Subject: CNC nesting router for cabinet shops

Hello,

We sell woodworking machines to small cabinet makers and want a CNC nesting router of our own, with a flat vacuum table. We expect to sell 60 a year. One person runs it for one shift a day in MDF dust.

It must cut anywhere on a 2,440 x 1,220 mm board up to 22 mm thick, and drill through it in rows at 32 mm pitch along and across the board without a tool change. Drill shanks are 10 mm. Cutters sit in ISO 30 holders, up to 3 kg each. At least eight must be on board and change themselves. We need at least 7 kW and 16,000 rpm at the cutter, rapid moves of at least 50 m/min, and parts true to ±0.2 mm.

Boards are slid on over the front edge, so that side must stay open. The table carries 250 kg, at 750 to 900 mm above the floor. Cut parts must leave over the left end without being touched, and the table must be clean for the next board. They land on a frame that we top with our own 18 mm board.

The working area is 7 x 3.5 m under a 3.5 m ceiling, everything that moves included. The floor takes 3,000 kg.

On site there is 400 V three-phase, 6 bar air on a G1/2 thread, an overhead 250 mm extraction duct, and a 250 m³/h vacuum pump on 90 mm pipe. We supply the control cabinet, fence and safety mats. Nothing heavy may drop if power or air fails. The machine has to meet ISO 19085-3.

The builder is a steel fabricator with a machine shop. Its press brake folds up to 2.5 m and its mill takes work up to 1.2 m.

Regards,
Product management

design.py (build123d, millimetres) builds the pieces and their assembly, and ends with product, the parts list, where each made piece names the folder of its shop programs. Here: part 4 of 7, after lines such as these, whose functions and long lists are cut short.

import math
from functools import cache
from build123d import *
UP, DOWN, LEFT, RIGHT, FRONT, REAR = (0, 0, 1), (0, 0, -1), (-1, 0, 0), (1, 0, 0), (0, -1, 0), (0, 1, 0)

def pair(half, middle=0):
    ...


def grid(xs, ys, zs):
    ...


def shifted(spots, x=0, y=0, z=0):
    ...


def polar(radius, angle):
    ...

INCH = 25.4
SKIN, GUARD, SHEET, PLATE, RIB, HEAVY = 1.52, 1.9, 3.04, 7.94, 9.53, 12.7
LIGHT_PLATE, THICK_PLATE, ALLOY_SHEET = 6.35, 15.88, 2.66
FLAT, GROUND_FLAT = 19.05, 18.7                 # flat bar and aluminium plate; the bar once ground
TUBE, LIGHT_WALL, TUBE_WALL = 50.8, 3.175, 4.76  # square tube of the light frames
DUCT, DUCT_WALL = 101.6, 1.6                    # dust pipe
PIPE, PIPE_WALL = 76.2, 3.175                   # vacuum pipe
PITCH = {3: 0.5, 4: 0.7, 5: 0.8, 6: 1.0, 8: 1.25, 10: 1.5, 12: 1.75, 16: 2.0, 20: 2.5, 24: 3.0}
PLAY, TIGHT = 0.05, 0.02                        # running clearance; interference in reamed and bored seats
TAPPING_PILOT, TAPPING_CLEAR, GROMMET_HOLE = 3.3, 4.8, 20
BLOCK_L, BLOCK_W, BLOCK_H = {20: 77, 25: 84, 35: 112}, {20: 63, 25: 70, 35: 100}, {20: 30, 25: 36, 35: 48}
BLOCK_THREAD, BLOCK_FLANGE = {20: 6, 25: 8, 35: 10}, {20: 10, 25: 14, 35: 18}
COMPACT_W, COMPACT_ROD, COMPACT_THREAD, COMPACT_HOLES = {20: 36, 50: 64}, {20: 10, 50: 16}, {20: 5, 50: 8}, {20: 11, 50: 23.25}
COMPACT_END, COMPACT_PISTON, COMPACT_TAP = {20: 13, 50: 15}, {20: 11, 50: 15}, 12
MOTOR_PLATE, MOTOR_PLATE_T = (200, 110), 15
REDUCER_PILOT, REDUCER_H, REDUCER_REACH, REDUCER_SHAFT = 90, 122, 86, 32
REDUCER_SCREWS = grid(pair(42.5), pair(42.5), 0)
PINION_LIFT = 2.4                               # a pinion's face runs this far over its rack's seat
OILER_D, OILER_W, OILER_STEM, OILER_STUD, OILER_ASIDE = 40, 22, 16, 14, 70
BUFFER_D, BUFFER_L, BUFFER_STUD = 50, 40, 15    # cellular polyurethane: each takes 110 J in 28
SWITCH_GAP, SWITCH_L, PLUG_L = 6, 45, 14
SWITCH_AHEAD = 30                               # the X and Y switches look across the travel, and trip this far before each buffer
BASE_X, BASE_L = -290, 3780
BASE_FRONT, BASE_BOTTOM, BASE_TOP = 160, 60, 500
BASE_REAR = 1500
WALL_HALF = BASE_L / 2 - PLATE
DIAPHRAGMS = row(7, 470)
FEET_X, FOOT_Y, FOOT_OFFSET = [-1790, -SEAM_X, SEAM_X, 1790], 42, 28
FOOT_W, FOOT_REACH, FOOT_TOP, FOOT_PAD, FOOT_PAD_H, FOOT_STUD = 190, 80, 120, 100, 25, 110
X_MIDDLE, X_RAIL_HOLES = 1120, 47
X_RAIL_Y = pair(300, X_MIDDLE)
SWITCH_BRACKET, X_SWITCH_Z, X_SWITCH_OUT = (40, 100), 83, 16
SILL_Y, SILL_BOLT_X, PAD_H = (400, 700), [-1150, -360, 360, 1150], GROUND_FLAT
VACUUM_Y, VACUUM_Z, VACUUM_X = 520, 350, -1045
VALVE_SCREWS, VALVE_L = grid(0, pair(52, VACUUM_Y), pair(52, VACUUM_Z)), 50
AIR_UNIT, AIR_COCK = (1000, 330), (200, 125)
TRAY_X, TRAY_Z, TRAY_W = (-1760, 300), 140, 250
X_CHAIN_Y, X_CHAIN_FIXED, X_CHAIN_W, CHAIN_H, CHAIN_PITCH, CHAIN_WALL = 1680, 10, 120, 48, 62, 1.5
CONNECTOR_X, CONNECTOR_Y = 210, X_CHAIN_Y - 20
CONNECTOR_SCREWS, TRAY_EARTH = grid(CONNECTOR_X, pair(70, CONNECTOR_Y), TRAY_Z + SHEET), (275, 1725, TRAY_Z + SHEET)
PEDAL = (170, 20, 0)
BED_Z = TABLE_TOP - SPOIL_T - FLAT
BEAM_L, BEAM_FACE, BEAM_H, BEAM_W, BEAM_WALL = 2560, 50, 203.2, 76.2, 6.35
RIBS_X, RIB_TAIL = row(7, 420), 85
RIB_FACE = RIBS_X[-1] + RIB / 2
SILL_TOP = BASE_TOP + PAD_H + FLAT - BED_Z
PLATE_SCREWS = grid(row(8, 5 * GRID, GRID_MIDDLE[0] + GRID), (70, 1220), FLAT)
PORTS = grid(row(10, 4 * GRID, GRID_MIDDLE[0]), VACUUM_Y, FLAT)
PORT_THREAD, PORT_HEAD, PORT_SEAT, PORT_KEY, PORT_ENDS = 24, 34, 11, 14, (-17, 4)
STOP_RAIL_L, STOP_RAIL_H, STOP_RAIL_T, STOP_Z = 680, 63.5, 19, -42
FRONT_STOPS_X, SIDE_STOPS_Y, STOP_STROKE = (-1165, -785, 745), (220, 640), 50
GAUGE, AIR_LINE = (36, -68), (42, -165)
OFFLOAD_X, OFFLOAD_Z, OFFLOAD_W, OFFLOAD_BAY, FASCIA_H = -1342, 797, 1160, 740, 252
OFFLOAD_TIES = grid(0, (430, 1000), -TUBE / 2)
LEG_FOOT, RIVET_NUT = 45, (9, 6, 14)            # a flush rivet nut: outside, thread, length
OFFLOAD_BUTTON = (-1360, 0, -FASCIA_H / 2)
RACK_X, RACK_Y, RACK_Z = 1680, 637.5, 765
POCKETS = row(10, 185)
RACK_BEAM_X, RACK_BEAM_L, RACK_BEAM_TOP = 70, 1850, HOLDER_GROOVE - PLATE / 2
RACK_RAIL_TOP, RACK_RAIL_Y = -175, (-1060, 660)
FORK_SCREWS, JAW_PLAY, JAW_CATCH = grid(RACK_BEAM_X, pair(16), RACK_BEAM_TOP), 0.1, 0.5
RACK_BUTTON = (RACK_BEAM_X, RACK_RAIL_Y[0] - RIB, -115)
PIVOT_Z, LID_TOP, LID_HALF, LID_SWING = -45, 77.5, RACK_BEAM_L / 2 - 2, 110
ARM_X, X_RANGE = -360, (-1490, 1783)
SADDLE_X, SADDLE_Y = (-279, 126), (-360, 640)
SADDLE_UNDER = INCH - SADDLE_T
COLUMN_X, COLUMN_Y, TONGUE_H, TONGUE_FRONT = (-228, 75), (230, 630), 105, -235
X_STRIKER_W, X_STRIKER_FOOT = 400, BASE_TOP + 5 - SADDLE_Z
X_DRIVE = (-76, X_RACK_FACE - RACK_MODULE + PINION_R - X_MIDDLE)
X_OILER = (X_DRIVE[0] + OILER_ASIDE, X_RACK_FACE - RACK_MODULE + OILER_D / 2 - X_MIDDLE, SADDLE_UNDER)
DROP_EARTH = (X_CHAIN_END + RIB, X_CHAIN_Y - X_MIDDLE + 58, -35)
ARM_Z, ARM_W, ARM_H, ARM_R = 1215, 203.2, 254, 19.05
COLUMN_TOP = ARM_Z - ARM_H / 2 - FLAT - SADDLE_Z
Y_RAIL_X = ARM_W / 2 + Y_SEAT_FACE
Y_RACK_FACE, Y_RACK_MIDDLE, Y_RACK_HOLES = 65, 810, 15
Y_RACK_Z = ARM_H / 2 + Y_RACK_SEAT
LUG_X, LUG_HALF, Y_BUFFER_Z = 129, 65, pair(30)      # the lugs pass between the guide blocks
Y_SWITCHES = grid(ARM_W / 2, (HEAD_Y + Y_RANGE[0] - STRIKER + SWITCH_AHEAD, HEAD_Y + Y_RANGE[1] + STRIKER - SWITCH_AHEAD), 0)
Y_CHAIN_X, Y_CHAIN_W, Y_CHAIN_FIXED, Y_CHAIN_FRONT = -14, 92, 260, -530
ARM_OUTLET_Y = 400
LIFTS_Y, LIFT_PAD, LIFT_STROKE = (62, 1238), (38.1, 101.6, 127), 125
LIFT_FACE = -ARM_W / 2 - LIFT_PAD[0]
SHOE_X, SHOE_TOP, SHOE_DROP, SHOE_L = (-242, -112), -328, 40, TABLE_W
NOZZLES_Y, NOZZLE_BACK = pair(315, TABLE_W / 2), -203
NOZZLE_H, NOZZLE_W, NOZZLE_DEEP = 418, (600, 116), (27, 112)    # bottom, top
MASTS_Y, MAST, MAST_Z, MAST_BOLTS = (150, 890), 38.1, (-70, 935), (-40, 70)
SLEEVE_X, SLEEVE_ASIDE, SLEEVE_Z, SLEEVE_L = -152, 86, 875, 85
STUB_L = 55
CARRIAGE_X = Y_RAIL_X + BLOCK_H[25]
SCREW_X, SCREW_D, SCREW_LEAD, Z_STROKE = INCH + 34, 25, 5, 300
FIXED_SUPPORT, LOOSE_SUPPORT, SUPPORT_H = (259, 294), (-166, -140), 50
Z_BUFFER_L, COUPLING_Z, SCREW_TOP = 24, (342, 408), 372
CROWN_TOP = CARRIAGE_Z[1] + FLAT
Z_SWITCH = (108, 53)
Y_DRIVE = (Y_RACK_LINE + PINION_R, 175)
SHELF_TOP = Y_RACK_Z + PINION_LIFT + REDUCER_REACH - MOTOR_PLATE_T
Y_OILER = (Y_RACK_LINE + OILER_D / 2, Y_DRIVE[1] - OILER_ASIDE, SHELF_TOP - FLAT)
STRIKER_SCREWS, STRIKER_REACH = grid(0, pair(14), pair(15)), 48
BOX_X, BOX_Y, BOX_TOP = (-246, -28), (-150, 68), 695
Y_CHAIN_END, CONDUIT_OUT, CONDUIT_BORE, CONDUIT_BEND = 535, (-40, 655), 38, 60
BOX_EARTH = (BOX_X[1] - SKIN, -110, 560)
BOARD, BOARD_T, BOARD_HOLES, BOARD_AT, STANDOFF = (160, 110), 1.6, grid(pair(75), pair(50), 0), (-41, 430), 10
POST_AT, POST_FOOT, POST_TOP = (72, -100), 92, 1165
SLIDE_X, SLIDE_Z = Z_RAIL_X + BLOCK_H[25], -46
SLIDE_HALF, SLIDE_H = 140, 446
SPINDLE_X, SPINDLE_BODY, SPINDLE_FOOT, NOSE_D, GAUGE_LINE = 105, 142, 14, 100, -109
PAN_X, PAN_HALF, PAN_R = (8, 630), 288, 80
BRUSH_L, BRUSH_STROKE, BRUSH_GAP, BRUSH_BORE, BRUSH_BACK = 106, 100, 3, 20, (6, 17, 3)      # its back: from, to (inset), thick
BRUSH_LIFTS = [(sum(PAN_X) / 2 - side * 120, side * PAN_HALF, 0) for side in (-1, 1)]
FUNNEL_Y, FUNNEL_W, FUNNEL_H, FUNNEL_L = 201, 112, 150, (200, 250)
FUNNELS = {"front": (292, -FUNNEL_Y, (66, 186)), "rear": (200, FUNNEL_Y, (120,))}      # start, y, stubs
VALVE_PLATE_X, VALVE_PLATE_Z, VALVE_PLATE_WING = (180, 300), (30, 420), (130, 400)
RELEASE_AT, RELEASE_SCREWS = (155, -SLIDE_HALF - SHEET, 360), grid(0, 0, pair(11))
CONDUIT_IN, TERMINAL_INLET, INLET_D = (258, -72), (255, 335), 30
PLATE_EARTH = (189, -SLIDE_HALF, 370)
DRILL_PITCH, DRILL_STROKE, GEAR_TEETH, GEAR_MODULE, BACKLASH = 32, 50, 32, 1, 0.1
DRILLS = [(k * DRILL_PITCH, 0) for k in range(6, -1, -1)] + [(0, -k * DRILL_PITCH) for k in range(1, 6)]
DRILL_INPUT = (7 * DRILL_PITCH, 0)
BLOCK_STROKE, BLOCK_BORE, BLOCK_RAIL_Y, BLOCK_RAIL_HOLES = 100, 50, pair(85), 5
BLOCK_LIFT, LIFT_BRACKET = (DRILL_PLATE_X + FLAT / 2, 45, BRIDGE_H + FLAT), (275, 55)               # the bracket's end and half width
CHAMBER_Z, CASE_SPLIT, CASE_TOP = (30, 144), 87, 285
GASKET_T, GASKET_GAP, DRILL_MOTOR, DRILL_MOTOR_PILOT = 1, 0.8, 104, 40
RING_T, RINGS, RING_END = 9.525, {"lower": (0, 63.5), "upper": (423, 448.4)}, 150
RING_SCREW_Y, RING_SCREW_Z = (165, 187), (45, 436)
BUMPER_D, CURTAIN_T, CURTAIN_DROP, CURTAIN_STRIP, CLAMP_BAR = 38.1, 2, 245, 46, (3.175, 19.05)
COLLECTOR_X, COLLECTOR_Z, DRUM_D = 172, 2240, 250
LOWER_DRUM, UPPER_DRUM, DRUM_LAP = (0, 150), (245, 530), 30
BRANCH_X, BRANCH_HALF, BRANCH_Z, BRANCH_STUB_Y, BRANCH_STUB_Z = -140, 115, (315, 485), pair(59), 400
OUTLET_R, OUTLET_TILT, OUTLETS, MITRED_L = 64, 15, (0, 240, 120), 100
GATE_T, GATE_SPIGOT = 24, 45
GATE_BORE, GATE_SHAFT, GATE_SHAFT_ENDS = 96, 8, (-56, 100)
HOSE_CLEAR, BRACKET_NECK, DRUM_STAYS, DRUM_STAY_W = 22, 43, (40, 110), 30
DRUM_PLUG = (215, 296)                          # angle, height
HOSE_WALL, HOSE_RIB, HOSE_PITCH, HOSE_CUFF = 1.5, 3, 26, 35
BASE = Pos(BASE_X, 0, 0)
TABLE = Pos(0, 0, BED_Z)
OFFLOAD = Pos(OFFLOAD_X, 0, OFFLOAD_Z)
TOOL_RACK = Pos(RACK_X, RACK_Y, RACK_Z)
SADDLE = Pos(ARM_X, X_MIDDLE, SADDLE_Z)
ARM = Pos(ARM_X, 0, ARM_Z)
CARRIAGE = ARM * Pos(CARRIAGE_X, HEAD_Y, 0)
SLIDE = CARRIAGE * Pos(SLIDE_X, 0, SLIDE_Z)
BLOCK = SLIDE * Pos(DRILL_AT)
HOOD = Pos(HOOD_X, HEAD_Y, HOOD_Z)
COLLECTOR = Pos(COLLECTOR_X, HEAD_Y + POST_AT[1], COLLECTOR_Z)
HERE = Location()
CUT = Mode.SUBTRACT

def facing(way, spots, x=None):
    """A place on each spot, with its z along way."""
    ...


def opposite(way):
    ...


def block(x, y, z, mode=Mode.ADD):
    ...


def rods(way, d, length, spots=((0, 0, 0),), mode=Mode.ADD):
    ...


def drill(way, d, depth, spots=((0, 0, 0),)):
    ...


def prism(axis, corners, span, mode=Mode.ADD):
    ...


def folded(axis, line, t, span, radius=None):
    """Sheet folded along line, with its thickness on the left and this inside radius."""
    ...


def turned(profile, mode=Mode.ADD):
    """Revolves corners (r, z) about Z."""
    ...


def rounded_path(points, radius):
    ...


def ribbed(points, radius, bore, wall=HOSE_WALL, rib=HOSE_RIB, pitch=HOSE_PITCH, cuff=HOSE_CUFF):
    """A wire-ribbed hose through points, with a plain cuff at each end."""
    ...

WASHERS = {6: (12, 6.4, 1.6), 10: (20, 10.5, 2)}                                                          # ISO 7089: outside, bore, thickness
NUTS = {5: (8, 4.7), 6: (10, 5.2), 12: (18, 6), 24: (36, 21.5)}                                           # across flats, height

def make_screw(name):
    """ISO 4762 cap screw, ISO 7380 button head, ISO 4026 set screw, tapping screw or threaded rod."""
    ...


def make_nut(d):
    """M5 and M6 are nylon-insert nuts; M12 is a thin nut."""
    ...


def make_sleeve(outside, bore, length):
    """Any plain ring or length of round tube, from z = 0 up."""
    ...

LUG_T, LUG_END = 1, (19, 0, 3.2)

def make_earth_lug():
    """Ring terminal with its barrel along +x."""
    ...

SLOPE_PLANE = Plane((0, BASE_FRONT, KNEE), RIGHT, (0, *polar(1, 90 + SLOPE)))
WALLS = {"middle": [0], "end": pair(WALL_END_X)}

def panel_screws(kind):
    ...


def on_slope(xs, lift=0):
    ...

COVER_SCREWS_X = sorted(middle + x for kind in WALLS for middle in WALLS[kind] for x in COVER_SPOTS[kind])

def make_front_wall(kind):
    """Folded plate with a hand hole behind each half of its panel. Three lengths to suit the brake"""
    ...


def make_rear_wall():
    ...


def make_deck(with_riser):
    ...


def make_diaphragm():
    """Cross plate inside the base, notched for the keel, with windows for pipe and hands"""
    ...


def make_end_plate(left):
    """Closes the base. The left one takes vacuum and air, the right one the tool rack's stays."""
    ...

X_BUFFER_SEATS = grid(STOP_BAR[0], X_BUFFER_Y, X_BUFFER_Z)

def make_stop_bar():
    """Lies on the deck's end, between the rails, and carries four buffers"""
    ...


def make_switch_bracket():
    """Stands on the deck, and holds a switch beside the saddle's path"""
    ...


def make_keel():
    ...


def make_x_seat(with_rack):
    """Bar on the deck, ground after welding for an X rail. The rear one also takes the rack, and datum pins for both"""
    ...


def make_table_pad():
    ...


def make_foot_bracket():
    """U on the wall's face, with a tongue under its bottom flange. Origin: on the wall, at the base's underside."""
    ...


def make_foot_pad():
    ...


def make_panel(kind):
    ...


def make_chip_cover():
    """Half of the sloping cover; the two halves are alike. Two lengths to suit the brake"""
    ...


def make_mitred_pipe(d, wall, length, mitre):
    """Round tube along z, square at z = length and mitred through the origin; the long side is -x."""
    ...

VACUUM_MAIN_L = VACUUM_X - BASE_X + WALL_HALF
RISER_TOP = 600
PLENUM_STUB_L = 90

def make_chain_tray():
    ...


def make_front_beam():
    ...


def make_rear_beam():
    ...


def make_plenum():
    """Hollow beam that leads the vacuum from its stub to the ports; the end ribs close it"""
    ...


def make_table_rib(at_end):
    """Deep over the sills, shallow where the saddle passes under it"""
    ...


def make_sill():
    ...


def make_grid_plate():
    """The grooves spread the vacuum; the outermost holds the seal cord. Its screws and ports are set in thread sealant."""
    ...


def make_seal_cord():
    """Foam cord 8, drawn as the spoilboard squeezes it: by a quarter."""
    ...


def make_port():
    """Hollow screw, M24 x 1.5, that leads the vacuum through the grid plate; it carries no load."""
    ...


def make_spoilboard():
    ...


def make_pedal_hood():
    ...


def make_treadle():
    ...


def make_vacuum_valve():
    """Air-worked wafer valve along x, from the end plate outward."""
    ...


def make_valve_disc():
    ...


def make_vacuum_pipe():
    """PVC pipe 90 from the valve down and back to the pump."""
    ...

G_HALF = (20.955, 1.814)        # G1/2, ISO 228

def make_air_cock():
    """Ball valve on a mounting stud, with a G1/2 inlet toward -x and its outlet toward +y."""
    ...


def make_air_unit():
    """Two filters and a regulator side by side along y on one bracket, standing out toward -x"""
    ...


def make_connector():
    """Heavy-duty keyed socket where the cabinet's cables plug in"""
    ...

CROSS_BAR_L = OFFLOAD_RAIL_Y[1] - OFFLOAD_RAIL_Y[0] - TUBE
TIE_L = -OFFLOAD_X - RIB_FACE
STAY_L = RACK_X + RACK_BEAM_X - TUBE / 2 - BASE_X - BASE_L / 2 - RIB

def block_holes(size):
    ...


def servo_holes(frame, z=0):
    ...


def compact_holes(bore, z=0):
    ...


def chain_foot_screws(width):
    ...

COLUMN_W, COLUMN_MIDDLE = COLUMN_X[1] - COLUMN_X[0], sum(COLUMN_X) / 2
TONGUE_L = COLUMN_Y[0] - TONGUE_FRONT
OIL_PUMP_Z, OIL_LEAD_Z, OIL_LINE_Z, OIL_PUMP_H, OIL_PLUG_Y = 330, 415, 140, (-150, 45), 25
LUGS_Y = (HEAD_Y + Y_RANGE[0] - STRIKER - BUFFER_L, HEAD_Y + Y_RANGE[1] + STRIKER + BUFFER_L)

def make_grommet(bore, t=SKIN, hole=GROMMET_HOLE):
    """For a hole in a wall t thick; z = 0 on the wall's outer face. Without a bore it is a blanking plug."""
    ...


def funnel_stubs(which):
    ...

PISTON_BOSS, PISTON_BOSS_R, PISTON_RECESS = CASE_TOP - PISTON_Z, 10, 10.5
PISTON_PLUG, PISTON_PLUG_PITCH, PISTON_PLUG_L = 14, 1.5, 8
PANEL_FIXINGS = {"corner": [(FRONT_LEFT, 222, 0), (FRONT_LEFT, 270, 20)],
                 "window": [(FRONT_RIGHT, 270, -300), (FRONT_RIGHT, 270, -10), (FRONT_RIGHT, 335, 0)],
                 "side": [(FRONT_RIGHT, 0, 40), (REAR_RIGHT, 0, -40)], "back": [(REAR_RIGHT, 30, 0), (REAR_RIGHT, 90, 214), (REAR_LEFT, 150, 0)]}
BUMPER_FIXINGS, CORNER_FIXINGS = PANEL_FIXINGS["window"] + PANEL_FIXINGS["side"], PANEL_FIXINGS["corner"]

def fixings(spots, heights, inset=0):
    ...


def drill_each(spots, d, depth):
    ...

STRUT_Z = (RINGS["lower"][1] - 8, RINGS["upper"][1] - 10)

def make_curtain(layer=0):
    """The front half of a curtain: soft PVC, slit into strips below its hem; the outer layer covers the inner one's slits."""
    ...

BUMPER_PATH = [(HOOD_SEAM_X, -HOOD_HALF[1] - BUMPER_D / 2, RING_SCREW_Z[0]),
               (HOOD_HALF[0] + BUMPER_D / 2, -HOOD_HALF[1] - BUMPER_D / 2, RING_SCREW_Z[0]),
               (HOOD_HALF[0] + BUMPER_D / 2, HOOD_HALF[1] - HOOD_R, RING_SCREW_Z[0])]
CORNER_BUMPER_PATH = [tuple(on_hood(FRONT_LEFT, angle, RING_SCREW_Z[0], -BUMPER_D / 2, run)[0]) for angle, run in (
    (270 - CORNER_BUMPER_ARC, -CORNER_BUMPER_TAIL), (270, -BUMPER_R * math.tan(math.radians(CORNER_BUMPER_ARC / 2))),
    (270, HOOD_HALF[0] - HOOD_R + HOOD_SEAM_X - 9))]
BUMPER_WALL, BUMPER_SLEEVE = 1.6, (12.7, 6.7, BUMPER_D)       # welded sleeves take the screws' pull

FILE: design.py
def make_tube_plug():
    grip = BUMPER_D / 2 - BUMPER_WALL + 0.3
    with BuildPart() as part:
        turned([(0, 4), (BUMPER_D / 2, 4, 3), (BUMPER_D / 2, 0), (grip, 0), (grip, -7), (grip - 1, -9), (0, -9)])
    return part.part


# ================================================================ dust collector and hoses

DRUM_R = DRUM_D / 2
BRANCH_WINDOW = 58      # half angle
DRUM_PLUG_SEAT = (Vector(*polar(DRUM_R, DRUM_PLUG[0]), DRUM_PLUG[1]), -Vector(polar(1, DRUM_PLUG[0])))
POST_FACE = ARM_X + CARRIAGE_X + POST_AT[0] + TUBE / 2 - COLLECTOR_X


def make_drum(span, with_window=False):
    """Rolled shell with its welded seam on +y."""
    with BuildPart() as part:
        rods(UP, DRUM_D, span[1] - span[0], [(0, 0, span[0])])
        drill(UP, DRUM_D - 2 * SKIN, span[1] - span[0], [(0, 0, span[0])])
        if with_window:
            prism("Z", [(0, 0), polar(2 * DRUM_D, 180 - BRANCH_WINDOW), polar(2 * DRUM_D, 180 + BRANCH_WINDOW)],
                  (BRANCH_Z[0] + 10, BRANCH_Z[1] - 10), CUT)
            drill_each([DRUM_PLUG_SEAT], GROMMET_HOLE, 2 * SKIN)
    return part.part


def make_drum_floor():
    """Its tail reaches the post, and stiffens the bracket sideways."""
    with BuildPart() as part:
        rods(DOWN, DRUM_D + 4, SHEET)
        prism("Z", [(POST_FACE, -TUBE / 2), (0, -TUBE), (0, TUBE), (POST_FACE, TUBE / 2)], (-SHEET, 0))
        drill(DOWN, DUCT - 2 * DUCT_WALL, SHEET, [(*polar(OUTLET_R, a), 0) for a in OUTLETS])
    return part.part


BRANCH_ROOT = -math.sqrt(DRUM_R ** 2 - (BRANCH_HALF - SKIN) ** 2) - 0.1


def make_branch():
    with BuildPart() as part:
        folded("Z", [(BRANCH_ROOT, BRANCH_HALF), (BRANCH_X, BRANCH_HALF), (BRANCH_X, -BRANCH_HALF), (BRANCH_ROOT, -BRANCH_HALF)], SKIN, BRANCH_Z)
        drill(RIGHT, DUCT - 2 * DUCT_WALL, SKIN, grid(BRANCH_X, BRANCH_STUB_Y, BRANCH_STUB_Z))
    return part.part


def make_branch_lid():
    with BuildPart() as part:
        prism("Z", [(BRANCH_ROOT - 3, BRANCH_HALF + 1), (BRANCH_X, BRANCH_HALF + 1, 3), (BRANCH_X, -BRANCH_HALF - 1, 3),
                    (BRANCH_ROOT - 3, -BRANCH_HALF - 1)], (0, SKIN))
        drill(UP, DRUM_D + 0.4, SKIN)
    return part.part


HOSE_RECESS = [(-DRUM_R, LOWER_DRUM[1] - DRUM_LAP - 12), (-DRUM_R - HOSE_CLEAR, LOWER_DRUM[1] - DRUM_LAP - 12, 6),
               (-DRUM_R - HOSE_CLEAR, UPPER_DRUM[0] + DRUM_LAP + 8, 6), (-DRUM_R, UPPER_DRUM[0] + DRUM_LAP + 8)]


def make_collector_bracket():
    """Joins the post to both drums and the branch, round the hose between the drums."""
    top, back, lid = ARM_Z + POST_TOP - COLLECTOR_Z - 10, -DRUM_R - HOSE_CLEAR - BRACKET_NECK, BRANCH_Z[0] - SKIN
    with BuildPart() as part:
        prism("Y", [(POST_FACE, 0), (-DRUM_R, 0), *HOSE_RECESS, (-DRUM_R, lid), (BRANCH_X, lid), (BRANCH_X, BRANCH_STUB_Z),
                    (BRANCH_X - 10, BRANCH_STUB_Z), (back, lid - 10, 20), (back, top, 20), (POST_FACE, top)], pair(RIB / 2))
    return part.part


def make_drum_stay():
    """Ties the drums together behind the hose between them"""
    foot, top, back = LOWER_DRUM[0] + 10, BRANCH_STUB_Z, -DRUM_R - HOSE_CLEAR - DRUM_STAY_W
    with BuildPart() as part:
        prism("Y", [(-DRUM_R - 10, foot), (-DRUM_R, foot), *HOSE_RECESS, (-DRUM_R, top), (-DRUM_R - 10, top), (back, HOSE_RECESS[-1][1] + 15, 20),
                    (back, HOSE_RECESS[0][1] - 15, 20)], pair(LIGHT_PLATE / 2))
    return part.part


def make_blast_gate():
    """Air-worked butterfly gate. Its socket takes a stub that ends on z = 0; the spigot points along +z, the actuator along +x."""
    with BuildPart() as part:
        turned([(DUCT / 2, -18), (54, -18), (54, 0), (64, 0), (64, GATE_T), (DUCT / 2, GATE_T), (DUCT / 2, GATE_T + GATE_SPIGOT),
                (GATE_BORE / 2, GATE_T + GATE_SPIGOT), (GATE_BORE / 2, 0), (DUCT / 2, 0)])
        block((56, 112), pair(42), (0, GATE_T))
        rods(DOWN, 24, 40, [(94, 0, 0)])
        rods(RIGHT, 9, 8, [(112, 0, GATE_T / 2)])
        drill(RIGHT, GATE_SHAFT + 2 * PLAY, GATE_SHAFT_ENDS[1] - GATE_SHAFT_ENDS[0] + 2 * PLAY, [(GATE_SHAFT_ENDS[0] - PLAY, 0, GATE_T / 2)])
    return part.part


def make_gate_disc():
    with BuildPart() as part:
        rods(UP, GATE_BORE - 1, 2, [(0, 0, -1)])
        rods(RIGHT, GATE_SHAFT, GATE_SHAFT_ENDS[1] - GATE_SHAFT_ENDS[0], [(GATE_SHAFT_ENDS[0], 0, 0)])
    return part.part


def make_hose(points, radius, bore=DUCT, **sizes):
    """Its origin is its first point."""
    with BuildPart() as part:
        ribbed([Vector(p) - Vector(points[0]) for p in points], radius, bore, **sizes)
    return part.part


@cache
def make_band_clamp(bore):
    """Bridge clamp: it straddles the end of a hose, which lies on z = 0."""
    stub, cuff = bore / 2, bore / 2 + HOSE_WALL
    with BuildPart() as part:
        turned([(stub, -4), (stub + 0.8, -4), (stub + 0.8, -0.8), (cuff + 0.8, -0.8), (cuff + 0.8, 14), (cuff, 14), (cuff, 0), (stub, 0)])
        block((cuff + 0.1, cuff + 7), pair(min(12, bore / 6)), (2, 12))
        block((cuff + 0.8, cuff + 6.2), pair(12), (2.8, 11.2), CUT)
    return part.part


def spot(frame, point):
    return (frame * Pos(point)).position


def outlet_place(angle):
    """Where a mitred stub hangs under the lower drum; its z runs down the stub."""
    return COLLECTOR * Rot(Z=angle) * Pos(OUTLET_R, 0, -SHEET) * Rot(Y=180 - OUTLET_TILT) * Rot(Z=180)


def branch_place(y):
    return COLLECTOR * Pos(BRANCH_X, y, BRANCH_STUB_Z) * Rot(Y=225) * Rot(Z=180)


def head_hose(angle, stub):
    top, foot = outlet_place(angle), spot(SLIDE, stub)
    return [spot(top, (0, 0, MITRED_L + GATE_T + 12)), spot(top, (0, 0, 280)), foot + Vector(0, 0, 330), foot + Vector(0, 0, STUB_L - 33)]


NOZZLE_STUBS = grid(NOZZLE_BACK - NOZZLE_DEEP[1] / 2, NOZZLES_Y, SHOE_TOP + NOZZLE_H + SKIN)
SLEEVES = grid(SLEEVE_X, [y + SLEEVE_ASIDE for y in MASTS_Y], SLEEVE_Z)


def nozzle_hose(k, bellies):
    foot, sleeve = spot(ARM, NOZZLE_STUBS[k]), spot(ARM, SLEEVES[k])
    return [foot + Vector(0, 0, STUB_L - 33), foot + Vector(0, 0, 105), *bellies, sleeve + Vector(-65, 0, 0), sleeve + Vector(33, 0, 0)]

def cross_hose(k, bellies):
    """It hangs in a loop that is long enough for the whole Y stroke."""
    top, gate = branch_place(BRANCH_STUB_Y[k]), spot(ARM, SLEEVES[k]) + Vector(SLEEVE_L + GATE_T + 12, 0, 0)
    return [spot(top, (0, 0, MITRED_L - 33)), spot(top, (0, 0, MITRED_L + 40)), *bellies, gate + Vector(110, 0, 0), gate]


HEAD_STUBS = [*funnel_stubs("front")[::-1], *funnel_stubs("rear")]
HOSES = {"Right head hose": (head_hose(OUTLETS[0], HEAD_STUBS[0]), 300), "Left head hose": (head_hose(OUTLETS[1], HEAD_STUBS[1]), 200),
         "Rear head hose": (head_hose(OUTLETS[2], HEAD_STUBS[2]), 200),
         "Front nozzle hose": (nozzle_hose(0, [(-640, 300, 1620)]), 72), "Rear nozzle hose": (nozzle_hose(1, [(-745, 970, 1510)]), 72),
         "Front cross hose": (cross_hose(0, [(-50, 150, 2390), (-120, -270, 2275), (-130, -270, 2090)]), 72),
         "Rear cross hose": (cross_hose(1, [(-50, 440, 2400), (10, 860, 2490), (65, 1100, 2140), (-55, 1120, 2030)]), 72)}
MIDDLE_HOSE = [spot(COLLECTOR, (0, 0, LOWER_DRUM[1] - DRUM_LAP)), spot(COLLECTOR, (0, 0, UPPER_DRUM[0] + DRUM_LAP))]
TOP_HOSE = [spot(COLLECTOR, (0, y, UPPER_DRUM[1] + z)) for y, z in ((0, -DRUM_LAP), (0, 125), (260, 215))]
CONDUIT_ENDS = (spot(CARRIAGE, (BOX_X[1], *CONDUIT_OUT)), spot(SLIDE, (*CONDUIT_IN, VALVE_PLATE_Z[1])))
# The conduit loops toward the rear, with slack for the whole Z stroke
CONDUIT = [CONDUIT_ENDS[0] + Vector(27, 0, 0), CONDUIT_ENDS[0] + Vector(125, 0, 0), (-110, 525, 1910), (20, 525, 1920), (20, 345, 1925),
           CONDUIT_ENDS[1] + Vector(0, 0, 255), CONDUIT_ENDS[1] + Vector(0, 0, 27)]
SLEEVE_PATH = [(VACUUM_X, VACUUM_Y, RISER_TOP - 30), (VACUUM_X, VACUUM_Y, BED_Z - BEAM_W - PLENUM_STUB_L + 30)]


# ================================================================ the list of pieces, filled in as they are placed

STEEL, SHEET_STEEL, GEAR_STEEL = "mild steel S235", "steel DC01", "case-hardening steel 16MnCr5"
ALLOY, SHEET_ALLOY = "aluminium 6061-T6", "aluminium 5052-H32"
WHITE, PALE, GREY, DARK, CREAM = "#e4e8ee paint", "#c9cdcb paint", "#8f96a3 paint", "#85878a paint", "#e6ddd0 paint"
BLACK, RUBBER, BRIGHT, ALUMINIUM, AMBER = "black plastic", "black rubber", "steel", "aluminium", "#c9a258 plastic"
PIECES, BODIES, COPIES, PLACED, DRIVEN = {}, {"base": []}, {}, {}, {}


def at(frame, spots=((0, 0, 0),), way=UP, x=None):
    return [frame * place for place in facing(way, spots, x)]


def numbered(name, count):
    return [f"{name} {k + 1}" for k in range(count)]


def enter(name, body, shape, places, entry):
    places = places if isinstance(places, list) else [places]
    PIECES[name], COPIES[name] = entry, [f"{name}-{k + 1}" for k in range(len(places))]
    for copy, owner, place in zip(COPIES[name], body if isinstance(body, list) else [body] * len(places), places):
        BODIES.setdefault(owner, []).append(copy)
        PLACED[copy] = place * shape
    return [PLACED[copy] for copy in COPIES[name]]


def made(name, body, material, finish, shape, places, **words):
    return enter(name, body, shape, places, {"folder": name.lower().replace(" ", "_"), "material": material, "finish": finish, **words})


def bought(name, body, what, finish, grams, shape, places, **words):
    return enter(name, body, shape, places, {"bought": what, "finish": finish, "grams": grams, **words})


def standard(name, body, what, shape, places):
    return enter(name, body, shape, places, {"bought": what})


def seats(name, frame, spots, way, travel):
    """The places of fasteners that go in along way; without a way, each spot comes with its own."""
    places = [frame * facing(opposite(w), [s])[0] for s, w in (spots if way is None else ((s, way) for s in spots))]
    DRIVEN.update({f"{name}-{k + 1}": (tuple(round(v, 6) + 0.0 for v in place.z_axis.direction), travel) for k, place in enumerate(places)})
    return places


def screws(name, body, what, frame, spots, way=None):
    """Their heads lie on the spots. In tapped metal they are locked: by threadlocker, or by a nylon patch where they hold plastics."""
    return standard(name, body, what, make_screw(what), seats(name, frame, spots, way, float(what.split("x")[1]) + 5))


def washers(name, body, frame, spots, way=None, d=6):
    """Washers on plastics and over slots; spots and way as for their screws."""
    return standard(name, body, f"ISO7089 M{d}", make_sleeve(*WASHERS[d]), seats(name, frame, spots, way, 10))


def nuts(name, body, what, frame, spots, way=None):
    """They lie on the spots, and go on along way."""
    return standard(name, body, what, make_nut(int(what.split(" M")[1].split("x")[0])), seats(name, frame, spots, way, 15))


def grommets(name, body, places, bore, t=SKIN, hole=GROMMET_HOLE):
    what = f"slit rubber grommet {hole:g} x {bore:g} for a {t:g} wall" if bore else f"rubber blanking grommet {hole:g}"
    shape = make_grommet(bore, t, hole)
    return bought(name, body, what, RUBBER, round(shape.volume / 800), shape, places, material="rubber")


def hose(name, body, points, radius, bore=DUCT, what="wire-reinforced polyurethane stretch hose", finish=AMBER, **sizes):
    grams = round(rounded_path(points, radius).length * bore / 110)
    return bought(name, body, f"{what} {bore:g}", finish, grams, make_hose(points, radius, bore, **sizes), Pos(points[0]), material="TPU",
                  flexible=True)


def bands(name, body, ends, bore=DUCT):
    """A worm-drive band on each hose end; an end is the hose's last two points."""
    places = [facing(Vector(b) - Vector(a), [a])[0] for a, b in ends]
    return bought(name, body, f"worm-drive hose clamp {bore:g}", BRIGHT, round(bore / 3), make_band_clamp(bore), places, flexible=True)


def first_end(points):
    return points[0], points[1]


def last_end(points):
    return points[-1], points[-2]


def thread(male, d, way, length, spots=((0, 0, 0),), pitch=None):
    return [{"male": male, "d": d, "pitch": pitch or PITCH[d], "from": list(s), "to": list(Vector(s) + Vector(way) * length)} for s in spots]


def named(*names):
    """The copies of these pieces; a copy's own name stands for itself."""
    return [copy for name in names for copy in COPIES.get(name, [name])]


@cache
def room(copy):
    box = PLACED[copy].bounding_box(optimal=False)
    return tuple(box.min), tuple(box.max)


def joined(how, name, *others):
    """Joins each copy of a piece to those copies of the others that it meets."""
    return [[a, b, how] for a in named(name) for b in named(*others) if a != b and (b not in named(name) or a < b)
            and all(low < high + 1 for p, q in ((a, b), (b, a)) for low, high in zip(room(p)[0], room(q)[1]))]


def put(way, travel, *names):
    """A step for each piece, all its copies at once."""
    return [{"put": named(name), "from": list(way), "travel": travel} for name in names]


def together(way, travel, *names):
    return [{"put": named(*names), "from": list(way), "travel": travel}]


def led(path, *names):
    return [{"put": named(*names), "path": [list(move) for move in path]}]


def laid(how, *names):
    return [{"put": [copy], "in_place": how} for copy in named(*names)]


def driven(*names, further=0):
    """Screws go in along their own axes."""
    batches = {}
    for name in names:
        for copy in named(name):
            batches.setdefault((name, *DRIVEN[copy]), []).append(copy)
    return [{"put": copies, "from": list(way), "travel": travel + further} for (_, way, travel), copies in batches.items()]


def group(name, steps, *path):
    return [{"group": name, "steps": steps}, {"put": ["@" + name], "path": [list(move) for move in path]}]


def lane(points, offset):
    """The line that runs beside a line of points; its offset is carried round each corner."""
    points = [Vector(p) for p in points]
    ways = [(b - a).normalized() for a, b in zip(points, points[1:])]
    run = [points[0] + Vector(offset)]
    for way, onward, corner in zip(ways, [*ways[1:], ways[-1]], points[1:]):
        run.append(run[-1] + way * ((corner - run[-1]).dot(way + onward) / way.dot(way + onward)))
    return run


def on(body, frame, *points, radius=0):
    return [(body, spot(frame, tuple(p)), radius) for p in points]


def cable(d, corners, finish=RUBBER):
    """Straight from corner to corner, bent at four diameters unless a corner has its own radius."""
    ways = [(b[1] - a[1]).normalized() for a, b in zip(corners, corners[1:])]
    lengths = [(b[1] - a[1]).length for a, b in zip(corners, corners[1:])]
    through = [(*corners[0][:2], ways[0])]
    for k, (body, corner, radius) in enumerate(corners[1:-1]):
        back = min(max((radius or 4 * d) * math.tan(math.radians(ways[k].get_angle(ways[k + 1])) / 2), d), 0.49 * min(lengths[k:k + 2]))
        through += [(body, corner - ways[k] * back, ways[k]), (body, corner + ways[k + 1] * back, ways[k + 1])]
    through.append((*corners[-1][:2], ways[-1]))
    return {"d": d, "finish": finish, "through": [[body, [round(v, 2) for v in p], [round(v, 3) for v in way]] for body, p, way in through]}


# ---- Places that several pieces share
FEET = [BASE * Pos(x, y, BASE_BOTTOM) * Rot(Z=turn) for y, turn in ((BASE_FRONT, 0), (BASE_REAR, 180)) for x in FEET_X]
STUDS = [foot * Pos(FOOT_OFFSET, -FOOT_Y, -BASE_BOTTOM) for foot in FEET]
FRONT_STOPS = at(TABLE, grid(FRONT_STOPS_X, BEAM_FACE - STOP_RAIL_T, STOP_Z))
SIDE_STOPS = at(TABLE, grid(-RIB_FACE, SIDE_STOPS_Y, STOP_Z), UP, FRONT)
STOPS = FRONT_STOPS + SIDE_STOPS
TOOL_PROBE = at(TABLE, [(RIB_FACE, SIDE_STOPS_Y[1], STOP_Z)], UP, REAR)[0]
STOP_BUTTONS = [OFFLOAD * Pos(OFFLOAD_BUTTON), TOOL_RACK * Pos(RACK_BUTTON)]
VALVE = BASE * Pos(-BASE_L / 2, VACUUM_Y, VACUUM_Z)
AIR_COIL = TABLE * Pos(AIR_LINE[0], BEAM_FACE - 39, AIR_LINE[1])
X_CHAIN, Y_CHAIN = BASE * Pos(0, X_CHAIN_Y, 0) * Rot(Z=-90), ARM * Pos(Y_CHAIN_X, 0, 0)
DRIVE_PLATES = [SADDLE * Pos(*X_DRIVE, INCH), CARRIAGE * Pos(*Y_DRIVE, SHELF_TOP) * Rot(Z=90)]
REDUCERS = [plate * Pos(Z=MOTOR_PLATE_T) for plate in DRIVE_PLATES]
X_SERVO, Y_SERVO = (reducer * Pos(Z=REDUCER_H) for reducer in REDUCERS)
Z_SCREW, Z_SERVO = CARRIAGE * Pos(X=SCREW_X), CARRIAGE * Pos(SCREW_X, 0, CROWN_TOP)
STOP_BARS = [BASE * Pos(x, X_MIDDLE, BASE_TOP) * Rot(Z=turn) for x, turn in ((-WALL_HALF, 0), (WALL_HALF, 180))]
X_BUFFERS = [place for bar in STOP_BARS for place in at(bar, X_BUFFER_SEATS, RIGHT)]
Y_BUFFERS = [*at(ARM, grid(LUG_X, LUGS_Y[0], Y_BUFFER_Z), REAR), *at(ARM, grid(LUG_X, LUGS_Y[1], Y_BUFFER_Z), FRONT)]
Y_RACK_SEAT_PLACE = at(ARM, [(Y_RACK_FACE, Y_RACK_MIDDLE, ARM_H / 2)], UP, FRONT)
OILER_REACH = {"X": X_OILER[2] - INCH - MOTOR_PLATE_T + REDUCER_REACH, "Y": Y_OILER[2] - Y_RACK_Z - PINION_LIFT}
Z_BUFFERS = [Z_SCREW * Pos(Z=z) for z in (LOOSE_SUPPORT[1], FIXED_SUPPORT[0] - Z_BUFFER_L)]
SWITCH_BRACKETS = at(HERE, grid([ARM_X + end + edge + ahead for end, edge, ahead in zip(X_RANGE, SADDLE_X, (SWITCH_AHEAD, -SWITCH_AHEAD))],
                                X_MIDDLE + SADDLE_Y[0] - SWITCH_GAP - X_SWITCH_OUT, BASE_TOP))
Y_SWITCH_OUT = Y_RAIL_X + BLOCK_H[25] - STRIKER_REACH - SWITCH_GAP - ARM_W / 2
# A switch at each end of X and of Y, the first of them for homing, and one at the top of Z
HOME_SWITCHES = [*(at(bracket, [(0, X_SWITCH_OUT, X_SWITCH_Z)], REAR)[0] for bracket in SWITCH_BRACKETS),
                 *at(ARM, shifted(Y_SWITCHES, Y_SWITCH_OUT), RIGHT), *at(CARRIAGE, [(*Z_SWITCH, SLIDE_Z + SLIDE_H + SWITCH_GAP)], DOWN)]
SWITCH_BODIES = ["base", "base", "arm", "arm", "carriage"]
SWITCH_NUTS = [X_SWITCH_OUT + LIGHT_PLATE] * 2 + [Y_SWITCH_OUT + HEAVY] * 2 + [CROWN_TOP - SLIDE_Z - SLIDE_H - SWITCH_GAP]      # behind each sensing face
HATCH_GROMMETS = at(SADDLE, grid(COLUMN_MIDDLE, COLUMN_Y[1] + LIGHT_PLATE, (OIL_LEAD_Z, OIL_LINE_Z)), REAR)
OIL_PUMP = SADDLE * Pos(COLUMN_MIDDLE, COLUMN_Y[1] + LIGHT_PLATE, OIL_PUMP_Z)
ARM_GROMMETS = [*at(ARM, [(0, X_CHAIN_Y, -ARM_H / 2)], DOWN), *at(ARM, [(Y_CHAIN_X, ARM_OUTLET_Y, ARM_H / 2)])]
# An earth stud on the base, the arm, the junction box and the slide; the paint is masked under each lug
EARTHS = [*at(BASE, [TRAY_EARTH], UP, FRONT), *at(SADDLE, [DROP_EARTH], RIGHT, DOWN), *at(CARRIAGE, [BOX_EARTH], LEFT, UP),
          *at(SLIDE, [PLATE_EARTH], REAR, DOWN)]
EARTH_BODIES, EARTH_WALLS = ["base", "arm", "carriage", "slide"], (SHEET, RIB, SKIN, SHEET)
SERVO_L = {"X": 150, "Y": 125, "Z": 170}
LIFTS = at(ARM, grid(LIFT_FACE, LIFTS_Y, 0))
NOZZLES = at(ARM, grid(NOZZLE_BACK, NOZZLES_Y, SHOE_TOP), LEFT, FRONT)
SPINDLE = SLIDE * Pos(X=SPINDLE_X)
HOLDERS = [*at(TOOL_RACK, grid(0, POCKETS[:-2] + POCKETS[-1:], 0)), SPINDLE * Pos(Z=GAUGE_LINE)]
DRILL_PLACES = [BLOCK * Pos(x, y, 0) * Rot(Z=180 / GEAR_TEETH * (k % 2 == 0)) for k, (x, y) in enumerate(DRILLS)]
DRILL_BODIES, PISTON_BODIES = numbered("drill", len(DRILLS)), numbered("piston", len(DRILLS))
INPUT = BLOCK * Pos(*DRILL_INPUT, 0)
CASE_CAP, BLOCK_CYLINDER = BLOCK * Pos(Z=CASE_TOP + GASKET_GAP), SLIDE * Pos(BLOCK_LIFT)
BRUSH_CYLINDERS = [SLIDE * Pos(lift) * Rot(Z=turn) for lift, turn in zip(BRUSH_LIFTS, (90, -90))]
SKIRTS = [SLIDE * Pos(X=sum(PAN_X) / 2) * Rot(Z=turn) for turn in (0, 180)]
FUNNEL_FACE, *FUNNEL_SIDES = at(SLIDE, [(x, y + side, 0) for x, y, _ in FUNNELS.values() for side in (-FUNNEL_W / 2 - SKIN, FUNNEL_W / 2)])
RELEASE = SLIDE * Pos(RELEASE_AT)
ARM_CURTAINS = [CARRIAGE * Pos(X=-(layer + 0.5) * CURTAIN_T) * Rot(Z=180 * layer) for layer in (0, 1)]
PCB = CARRIAGE * Location(Plane((BOX_X[1] - STANDOFF, *BOARD_AT), UP, LEFT))
GLANDS = [*at(CARRIAGE, [(BOX_X[1], *CONDUIT_OUT)], RIGHT), *at(SLIDE, [(*CONDUIT_IN, VALVE_PLATE_Z[1])])]
LID_END = RACK_BEAM_L / 2 + THICK_PLATE
ACTUATOR = TOOL_RACK * Pos(0, -LID_END, PIVOT_Z)
OUTLET_PLACES = [outlet_place(angle) for angle in OUTLETS]
GATES = [place * Pos(Z=MITRED_L) for place in OUTLET_PLACES] + at(ARM, shifted(SLEEVES, SLEEVE_L), RIGHT, REAR)
GATE_OWNERS, GATE_BODIES = ["carriage"] * len(OUTLETS) + ["arm"] * len(SLEEVES), numbered("gate", len(GATES))
GATE_DISCS = [gate * Pos(Z=GATE_T / 2) * Rot(X=90 * (owner == "arm")) for gate, owner in zip(GATES, GATE_OWNERS)]
HEAD_HOSES, NOZZLE_HOSES, CROSS_HOSES = ([name for name in HOSES if kind in name] for kind in ("head", "nozzle", "cross"))
ALL_FIXINGS = sum(PANEL_FIXINGS.values(), [])
HOOD_SEATS = fixings(PANEL_FIXINGS["back"], RING_SCREW_Z[:1]) + fixings(ALL_FIXINGS, RING_SCREW_Z[1:])
BUMPER_SEATS = fixings(BUMPER_FIXINGS + CORNER_FIXINGS, RING_SCREW_Z[:1], -BUMPER_D)
BUMPER_ENDS = [at(HOOD, [path[end]], Vector(path[end]) - Vector(path[inner]))[0] for path in (BUMPER_PATH, CORNER_BUMPER_PATH)
               for end, inner in ((0, 1), (-1, -2))]
X_CHAIN_SCREWS = shifted(chain_foot_screws(X_CHAIN_W), y=X_CHAIN_FIXED, z=TRAY_Z)
FORK_SEATS = [s for y in POCKETS for s in shifted(FORK_SCREWS, y=y, z=PLATE)]


def through(places, spots):
    """The spots of one piece, for each place where it stands."""
    return [spot(place, s) for place in places for s in spots]


def turned_with(places, spots, way):
    return [(spot(place, s), spot(place, way) - place.position) for place in places for s in spots]


def raised(places, z):
    return [place * Pos(Z=z) for place in places]


def behind(places, depths, way):
    """A spot this far behind each place, with the place's own way."""
    return [seat for place, depth in zip(places, depths) for seat in turned_with([place], [(0, 0, -depth)], way)]


def make_duct(length):
    return make_sleeve(DUCT, DUCT - 2 * DUCT_WALL, length)


def make_rear_curtain(layer=0):
    with BuildPart() as part:
        add(make_curtain(layer).mirror(Plane.XZ))
    return part.part


# ---- Lengths cut from stock: make_square_tube's, make_plate's, make_sleeve's or make_mitred_pipe's sizes
MAST_TUBE = (MAST_Z[1] - MAST_Z[0], [(z - MAST_Z[0], 10) for z in MAST_BOLTS], MAST)
POST_TUBE = (POST_TOP - CROWN_TOP - RIB,)
CROSS_TUBE, TIED_TUBE = (CROSS_BAR_L,), (CROSS_BAR_L, [(y - GUARD - TUBE, 8) for _, y, _ in OFFLOAD_TIES])
OFFLOAD_LEG_TUBE = (OFFLOAD_Z - TUBE - LEG_FOOT,)
RACK_POST_TUBE, RACK_RAIL_TUBE = (RACK_BEAM_TOP - TUBE - RACK_RAIL_TOP,), (RACK_RAIL_Y[1] - RACK_RAIL_Y[0],)
RACK_LEG_TUBE, STAY_TUBE = (RACK_Z + RACK_RAIL_TOP - TUBE - LEG_FOOT,), (STAY_L,)
COLUMN_FRONT, TONGUE_TOP = (COLUMN_W - 2 * HEAVY, COLUMN_TOP - INCH, HEAVY), (COLUMN_W, TONGUE_L, RIB)
STRUT_BAR = (INCH, STRUT_Z[1] - STRUT_Z[0], RING_T)
X_STRIKER_PLATE = (X_STRIKER_W, SADDLE_UNDER - X_STRIKER_FOOT, FLAT)
TIE_SLEEVE, PLENUM_STUB = (FLAT, FLAT - 2 * LIGHT_WALL, TIE_L), (PIPE, PIPE - 2 * PIPE_WALL, PLENUM_STUB_L)
VACUUM_MAIN, VACUUM_RISER = (PIPE, PIPE_WALL, VACUUM_MAIN_L, 45), (PIPE, PIPE_WALL, RISER_TOP - VACUUM_Z, 45)
OUTLET_STUB, BRANCH_STUB = (DUCT, DUCT_WALL, MITRED_L, OUTLET_TILT), (DUCT, DUCT_WALL, MITRED_L, 45)

RAIL_35, RAIL_25, RAIL_20 = (f"profile rail guide size {size}, preloaded" for size in (35, 25, 20))
RACK_SET, REDUCER = "helical rack and pinion set, module 2, 30 teeth, hardened and ground", "planetary reducer 10:1, 90 Nm"
SERVOS = {"X": "brushless servo motor 400 V 1.5 kW 4.8 Nm 3000 rpm with encoder",
          "Y": "brushless servo motor 400 V 1 kW 3.2 Nm 3000 rpm with encoder",
          "Z": "brushless servo motor 400 V 1 kW 3.2 Nm 3000 rpm with encoder and 24 V brake"}
BALL_SCREW = "ground ball screw 25 x 5 with flanged nut"
ELECTROSPINDLE = "electrospindle motor 380 V 7.9 kW 18000 rpm ISO 30, with 24 V fan, thermistor, air seal, spring tool clamp, air release and sensors"
DRILL_DRIVE, LIFT = "induction motor 400 V 1.7 kW 3600 rpm", "guided air cylinder 40 x 125, 6 bar, with speed throttles, spring rod lock and reed switches"
BLOCK_DRIVE = f"compact air cylinder {BLOCK_BORE} x {BLOCK_STROKE}, 6 bar, with piloted check valve and reed switches"
BRUSH_DRIVE, GATE = f"compact air cylinder {BRUSH_BORE} x {BRUSH_STROKE}, 6 bar, with reed switches", "butterfly gate 100 with spring-return air actuator and clamp socket"
STOP, VACUUM_VALVE = "pop-up stop air cylinder 25 x 50, 6 bar, spring return, with reed switch", "butterfly valve DN65 with air actuator and 24 V pilot"
LID_DRIVE, BLOW_KIT = "air vane actuator 110 degrees, 6 Nm at 6 bar, with reed switches", "blow gun set with coiled hose and quick coupler"
FOOT_SWITCH, BUFFER, FITTING = "hooded foot switch 24 V", "cellular polyurethane buffer 50 x 40 with M10 stud", "push-in fitting M5 for 4 mm tube"
BLOCK_THREADS = {size: thread(False, d, DOWN, BLOCK_FLANGE[size], block_holes(size)) for size, d in BLOCK_THREAD.items()}
REDUCER_THREADS = thread(False, 8, UP, 14, REDUCER_SCREWS) + thread(False, 8, DOWN, 18, servo_holes(100, REDUCER_H))
COCK_THREADS = thread(False, G_HALF[0], RIGHT, 15, [(-95, 0, 0)], G_HALF[1]) + thread(True, 16, RIGHT, 10, pitch=1.5)
COMPACT_THREADS = {bore: thread(False, d, UP, COMPACT_TAP, compact_holes(bore)) for bore, d in COMPACT_THREAD.items()}
BUFFER_THREADS, OILER_THREADS = thread(True, 10, DOWN, BUFFER_STUD), thread(True, 12, UP, OILER_STUD)
PLUG_THREADS = thread(True, PISTON_PLUG, DOWN, PISTON_PLUG_L, pitch=PISTON_PLUG_PITCH)
PISTON_THREADS = thread(False, PISTON_PLUG, DOWN, PISTON_BOSS - PISTON_RECESS, [(0, 0, PISTON_BOSS)], PISTON_PLUG_PITCH)

if __name__ == "__main__":
    assembly = Compound(children=[
        # Base
        *made("Middle front wall", "base", STEEL, PALE, make_front_wall("middle"), BASE),  # Middle front wall
        *made("End front wall", "base", STEEL, PALE, make_front_wall("end"), at(BASE, grid(WALLS["end"], 0, 0))),  # End front wall
        *made("Rear wall", "base", STEEL, PALE, make_rear_wall(), at(BASE, grid(pair(WALL_HALF / 2), 0, 0))),  # Rear wall
        *made("Left deck", "base", STEEL, PALE, make_deck(True), BASE * Pos(-WALL_HALF / 2, 0, BASE_TOP)),  # Left deck
        *made("Right deck", "base", STEEL, PALE, make_deck(False), BASE * Pos(WALL_HALF / 2, 0, BASE_TOP)),  # Right deck
        *made("Diaphragm", "base", STEEL, PALE, make_diaphragm(), at(BASE, grid(DIAPHRAGMS, 0, 0))),  # Diaphragm
        *made("Left end plate", "base", STEEL, PALE, make_end_plate(True), BASE * Pos(X=-BASE_L / 2)),  # Left end plate
        *made("Right end plate", "base", STEEL, PALE, make_end_plate(False), BASE * Pos(X=WALL_HALF)),  # Right end plate
        *made("Keel", "base", STEEL, PALE, make_keel(), BASE * Pos(0, X_RAIL_Y[0], BASE_TOP - PLATE)),  # Keel
        *made("Stop bar", "base", STEEL, PALE, make_stop_bar(), STOP_BARS),  # Stop bar
        *made("Switch bracket", "base", STEEL, PALE, make_switch_bracket(), SWITCH_BRACKETS),  # Switch bracket
        *made("Front rail seat", "base", STEEL, PALE, make_x_seat(False), BASE * Pos(0, X_RAIL_Y[0], BASE_TOP)),  # Front rail seat
        *made("Rear rail seat", "base", STEEL, PALE, make_x_seat(True), BASE * Pos(0, X_RAIL_Y[1], BASE_TOP)),  # Rear rail seat
        *made("Table pad", "base", STEEL, PALE, make_table_pad(), at(HERE, grid(SILL_BOLT_X, SILL_Y, BASE_TOP))),  # Table pad
        *made("Foot bracket", "base", STEEL, PALE, make_foot_bracket(), FEET),  # Foot bracket
        *made("Foot pad", "base", STEEL, "blackened steel", make_foot_pad(), STUDS),  # Foot pad
        *standard("Foot stud", "base", f"ROD M24x{FOOT_STUD}", make_screw(f"ROD M24x{FOOT_STUD}"), raised(STUDS, FOOT_STUD + 1)),  # Foot stud
        *standard("Lower foot nut", "base", "ISO4032 M24", make_nut(24), raised(STUDS, BASE_BOTTOM - RIB - NUTS[24][1])),  # Lower foot nut
        *standard("Upper foot nut", "base", "ISO4032 M24", make_nut(24), raised(STUDS, BASE_BOTTOM)),  # Upper foot nut
        *made("Middle panel", "base", SHEET_STEEL, PALE, make_panel("middle"), BASE),  # Middle panel
        *made("End panel", "base", SHEET_STEEL, PALE, make_panel("end"), at(BASE, grid(WALLS["end"], 0, 0))),  # End panel
        *screws("Panel screw", "base", "ISO7380 M6x8", BASE, [s for kind in WALLS for x in WALLS[kind] for s in shifted(panel_screws(kind), x, -GUARD)], REAR),  # Panel screw
        *made("Chip cover", "base", SHEET_STEEL, GREY, make_chip_cover(), at(BASE, grid(pair(WALL_HALF / 2), 0, 0))),  # Chip cover
        *screws("Cover screw", "base", "ISO7380 M6x8", BASE, on_slope(COVER_SCREWS_X, GUARD), -SLOPE_PLANE.z_dir),  # Cover screw
        *made("Chain tray", "base", SHEET_STEEL, PALE, make_chain_tray(), BASE * Pos(0, BASE_REAR, TRAY_Z)),  # Chain tray
        *bought("Connector", "base", "heavy-duty keyed socket 400 V 35 A with earth, signal and air inserts", DARK, 900, make_connector(), BASE * Pos(CONNECTOR_X, CONNECTOR_Y, TRAY_Z + SHEET)),  # Connector
        *screws("Connector screw", "base", "ISO4762 M6x16", BASE, shifted(CONNECTOR_SCREWS, z=5), DOWN),  # Connector screw
        *nuts("Connector nut", "base", "ISO7040 M6", BASE, shifted(CONNECTOR_SCREWS, z=-SHEET), UP),  # Connector nut
        *screws("Earth stud", EARTH_BODIES, "ISO7380 M6x20", HERE, behind(EARTHS, EARTH_WALLS, UP)),  # Earth stud
        *bought("Earth lug", EARTH_BODIES, "crimp ring terminal M6", "nickel", 2, make_earth_lug(), EARTHS, material="copper"),  # Earth lug
        *nuts("Earth nut", EARTH_BODIES, "ISO7040 M6", HERE, turned_with(EARTHS, [(0, 0, LUG_T)], DOWN)),  # Earth nut
        *bought("Pedal hood", "base", FOOT_SWITCH, "#f0b400 paint", 900, make_pedal_hood(), Pos(PEDAL)),  # Pedal hood
        *bought("Treadle", "base", FOOT_SWITCH, BLACK, 400, make_treadle(), Pos(PEDAL)),  # Treadle
        # Vacuum and air
        *made("Vacuum main", "base", STEEL, PALE, make_mitred_pipe(*VACUUM_MAIN), at(HERE, [(VACUUM_X, VACUUM_Y, VACUUM_Z)], LEFT, UP)),  # Vacuum main
        *made("Vacuum riser", "base", STEEL, PALE, make_mitred_pipe(*VACUUM_RISER), at(HERE, [(VACUUM_X, VACUUM_Y, VACUUM_Z)], UP, LEFT)),  # Vacuum riser
        *hose("Vacuum sleeve", "base", SLEEVE_PATH, 0, PIPE, "wire-reinforced suction hose", RUBBER, rib=1, pitch=10, cuff=30),  # Vacuum sleeve
        *bands("Vacuum clamp", "base", [first_end(SLEEVE_PATH), last_end(SLEEVE_PATH)], PIPE),  # Vacuum clamp

        *bought("Vacuum valve", "base", VACUUM_VALVE, DARK, 3200, make_vacuum_valve(), VALVE),  # Vacuum valve
        *bought("Valve disc", "valve", VACUUM_VALVE, BRIGHT, 170, make_valve_disc(), VALVE * Pos(X=-VALVE_L / 2)),  # Valve disc
        *bought("Vacuum pipe", "base", "PVC pipe 90 with flange and two elbows", "#8b8d90 plastic", 2600, make_vacuum_pipe(), VALVE * Pos(X=-VALVE_L), material="PVC"),  # Vacuum pipe
        *screws("Valve screw", "base", "ISO4762 M8x70", BASE, shifted(VALVE_SCREWS, -BASE_L / 2 - VALVE_L - 10), RIGHT),  # Valve screw
        *bought("Air cock", "base", "ball valve G1/2", "nickel", 250, make_air_cock(), BASE * Pos(-BASE_L / 2, *AIR_COCK), threads=COCK_THREADS),  # Air cock
        *bought("Air unit", "base", "air filters 5 and 0.1 micron with regulator, pressure switch, dump valve and solenoid valves 24 V for stops, sweeper and lid", DARK, 1100, make_air_unit(), BASE * Pos(-BASE_L / 2, *AIR_UNIT)),  # Air unit
        *screws("Air unit screw", "base", "ISO4762 M6x12", BASE, grid(-BASE_L / 2 - 4, pair(50, AIR_UNIT[0]), AIR_UNIT[1]), RIGHT),  # Air unit screw
        # Table
        *made("Front beam", "base", STEEL, GREY, make_front_beam(), TABLE),  # Front beam
        *made("Rear beam", "base", STEEL, GREY, make_rear_beam(), TABLE),  # Rear beam
        *made("Plenum", "base", STEEL, GREY, make_plenum(), TABLE, threads=thread(False, PORT_THREAD, DOWN, BEAM_WALL, shifted(PORTS, z=-FLAT), 1.5)),  # Plenum
        *made("Plenum stub", "base", STEEL, GREY, make_sleeve(*PLENUM_STUB), TABLE * Pos(VACUUM_X, VACUUM_Y, -BEAM_W - PLENUM_STUB_L)),  # Plenum stub
        *made("Table rib", "base", STEEL, GREY, make_table_rib(False), at(TABLE, grid(RIBS_X[1:-1], 0, 0))),  # Table rib
        *made("End rib", "base", STEEL, GREY, make_table_rib(True), at(TABLE, grid(pair(RIBS_X[-1]), 0, 0))),  # End rib
        *made("Sill", "base", STEEL, GREY, make_sill(), at(TABLE, grid(0, SILL_Y, SILL_TOP))),  # Sill
        *screws("Sill screw", "base", "ISO4762 M16x35", TABLE, grid(SILL_BOLT_X, SILL_Y, SILL_TOP), DOWN),  # Sill screw
        *made("Grid plate", "base", ALLOY, ALUMINIUM, make_grid_plate(), TABLE),  # Grid plate
        *screws("Grid screw", "base", "ISO4762 M6x20", TABLE, shifted(PLATE_SCREWS, z=-6.4), DOWN),  # Grid screw
        *made("Port", "base", ALLOY, ALUMINIUM, make_port(), at(TABLE, shifted(PORTS, z=-PORT_SEAT)), threads=thread(True, PORT_THREAD, DOWN, 17, pitch=1.5)),  # Port
        *bought("Seal cord", "base", "foam rubber cord 8", RUBBER, 110, make_seal_cord(), TABLE, material="foam"),  # Seal cord
        *made("Spoilboard", "base", "MDF", "maple", make_spoilboard(), TABLE * Pos(Z=FLAT)),  # Spoilboard
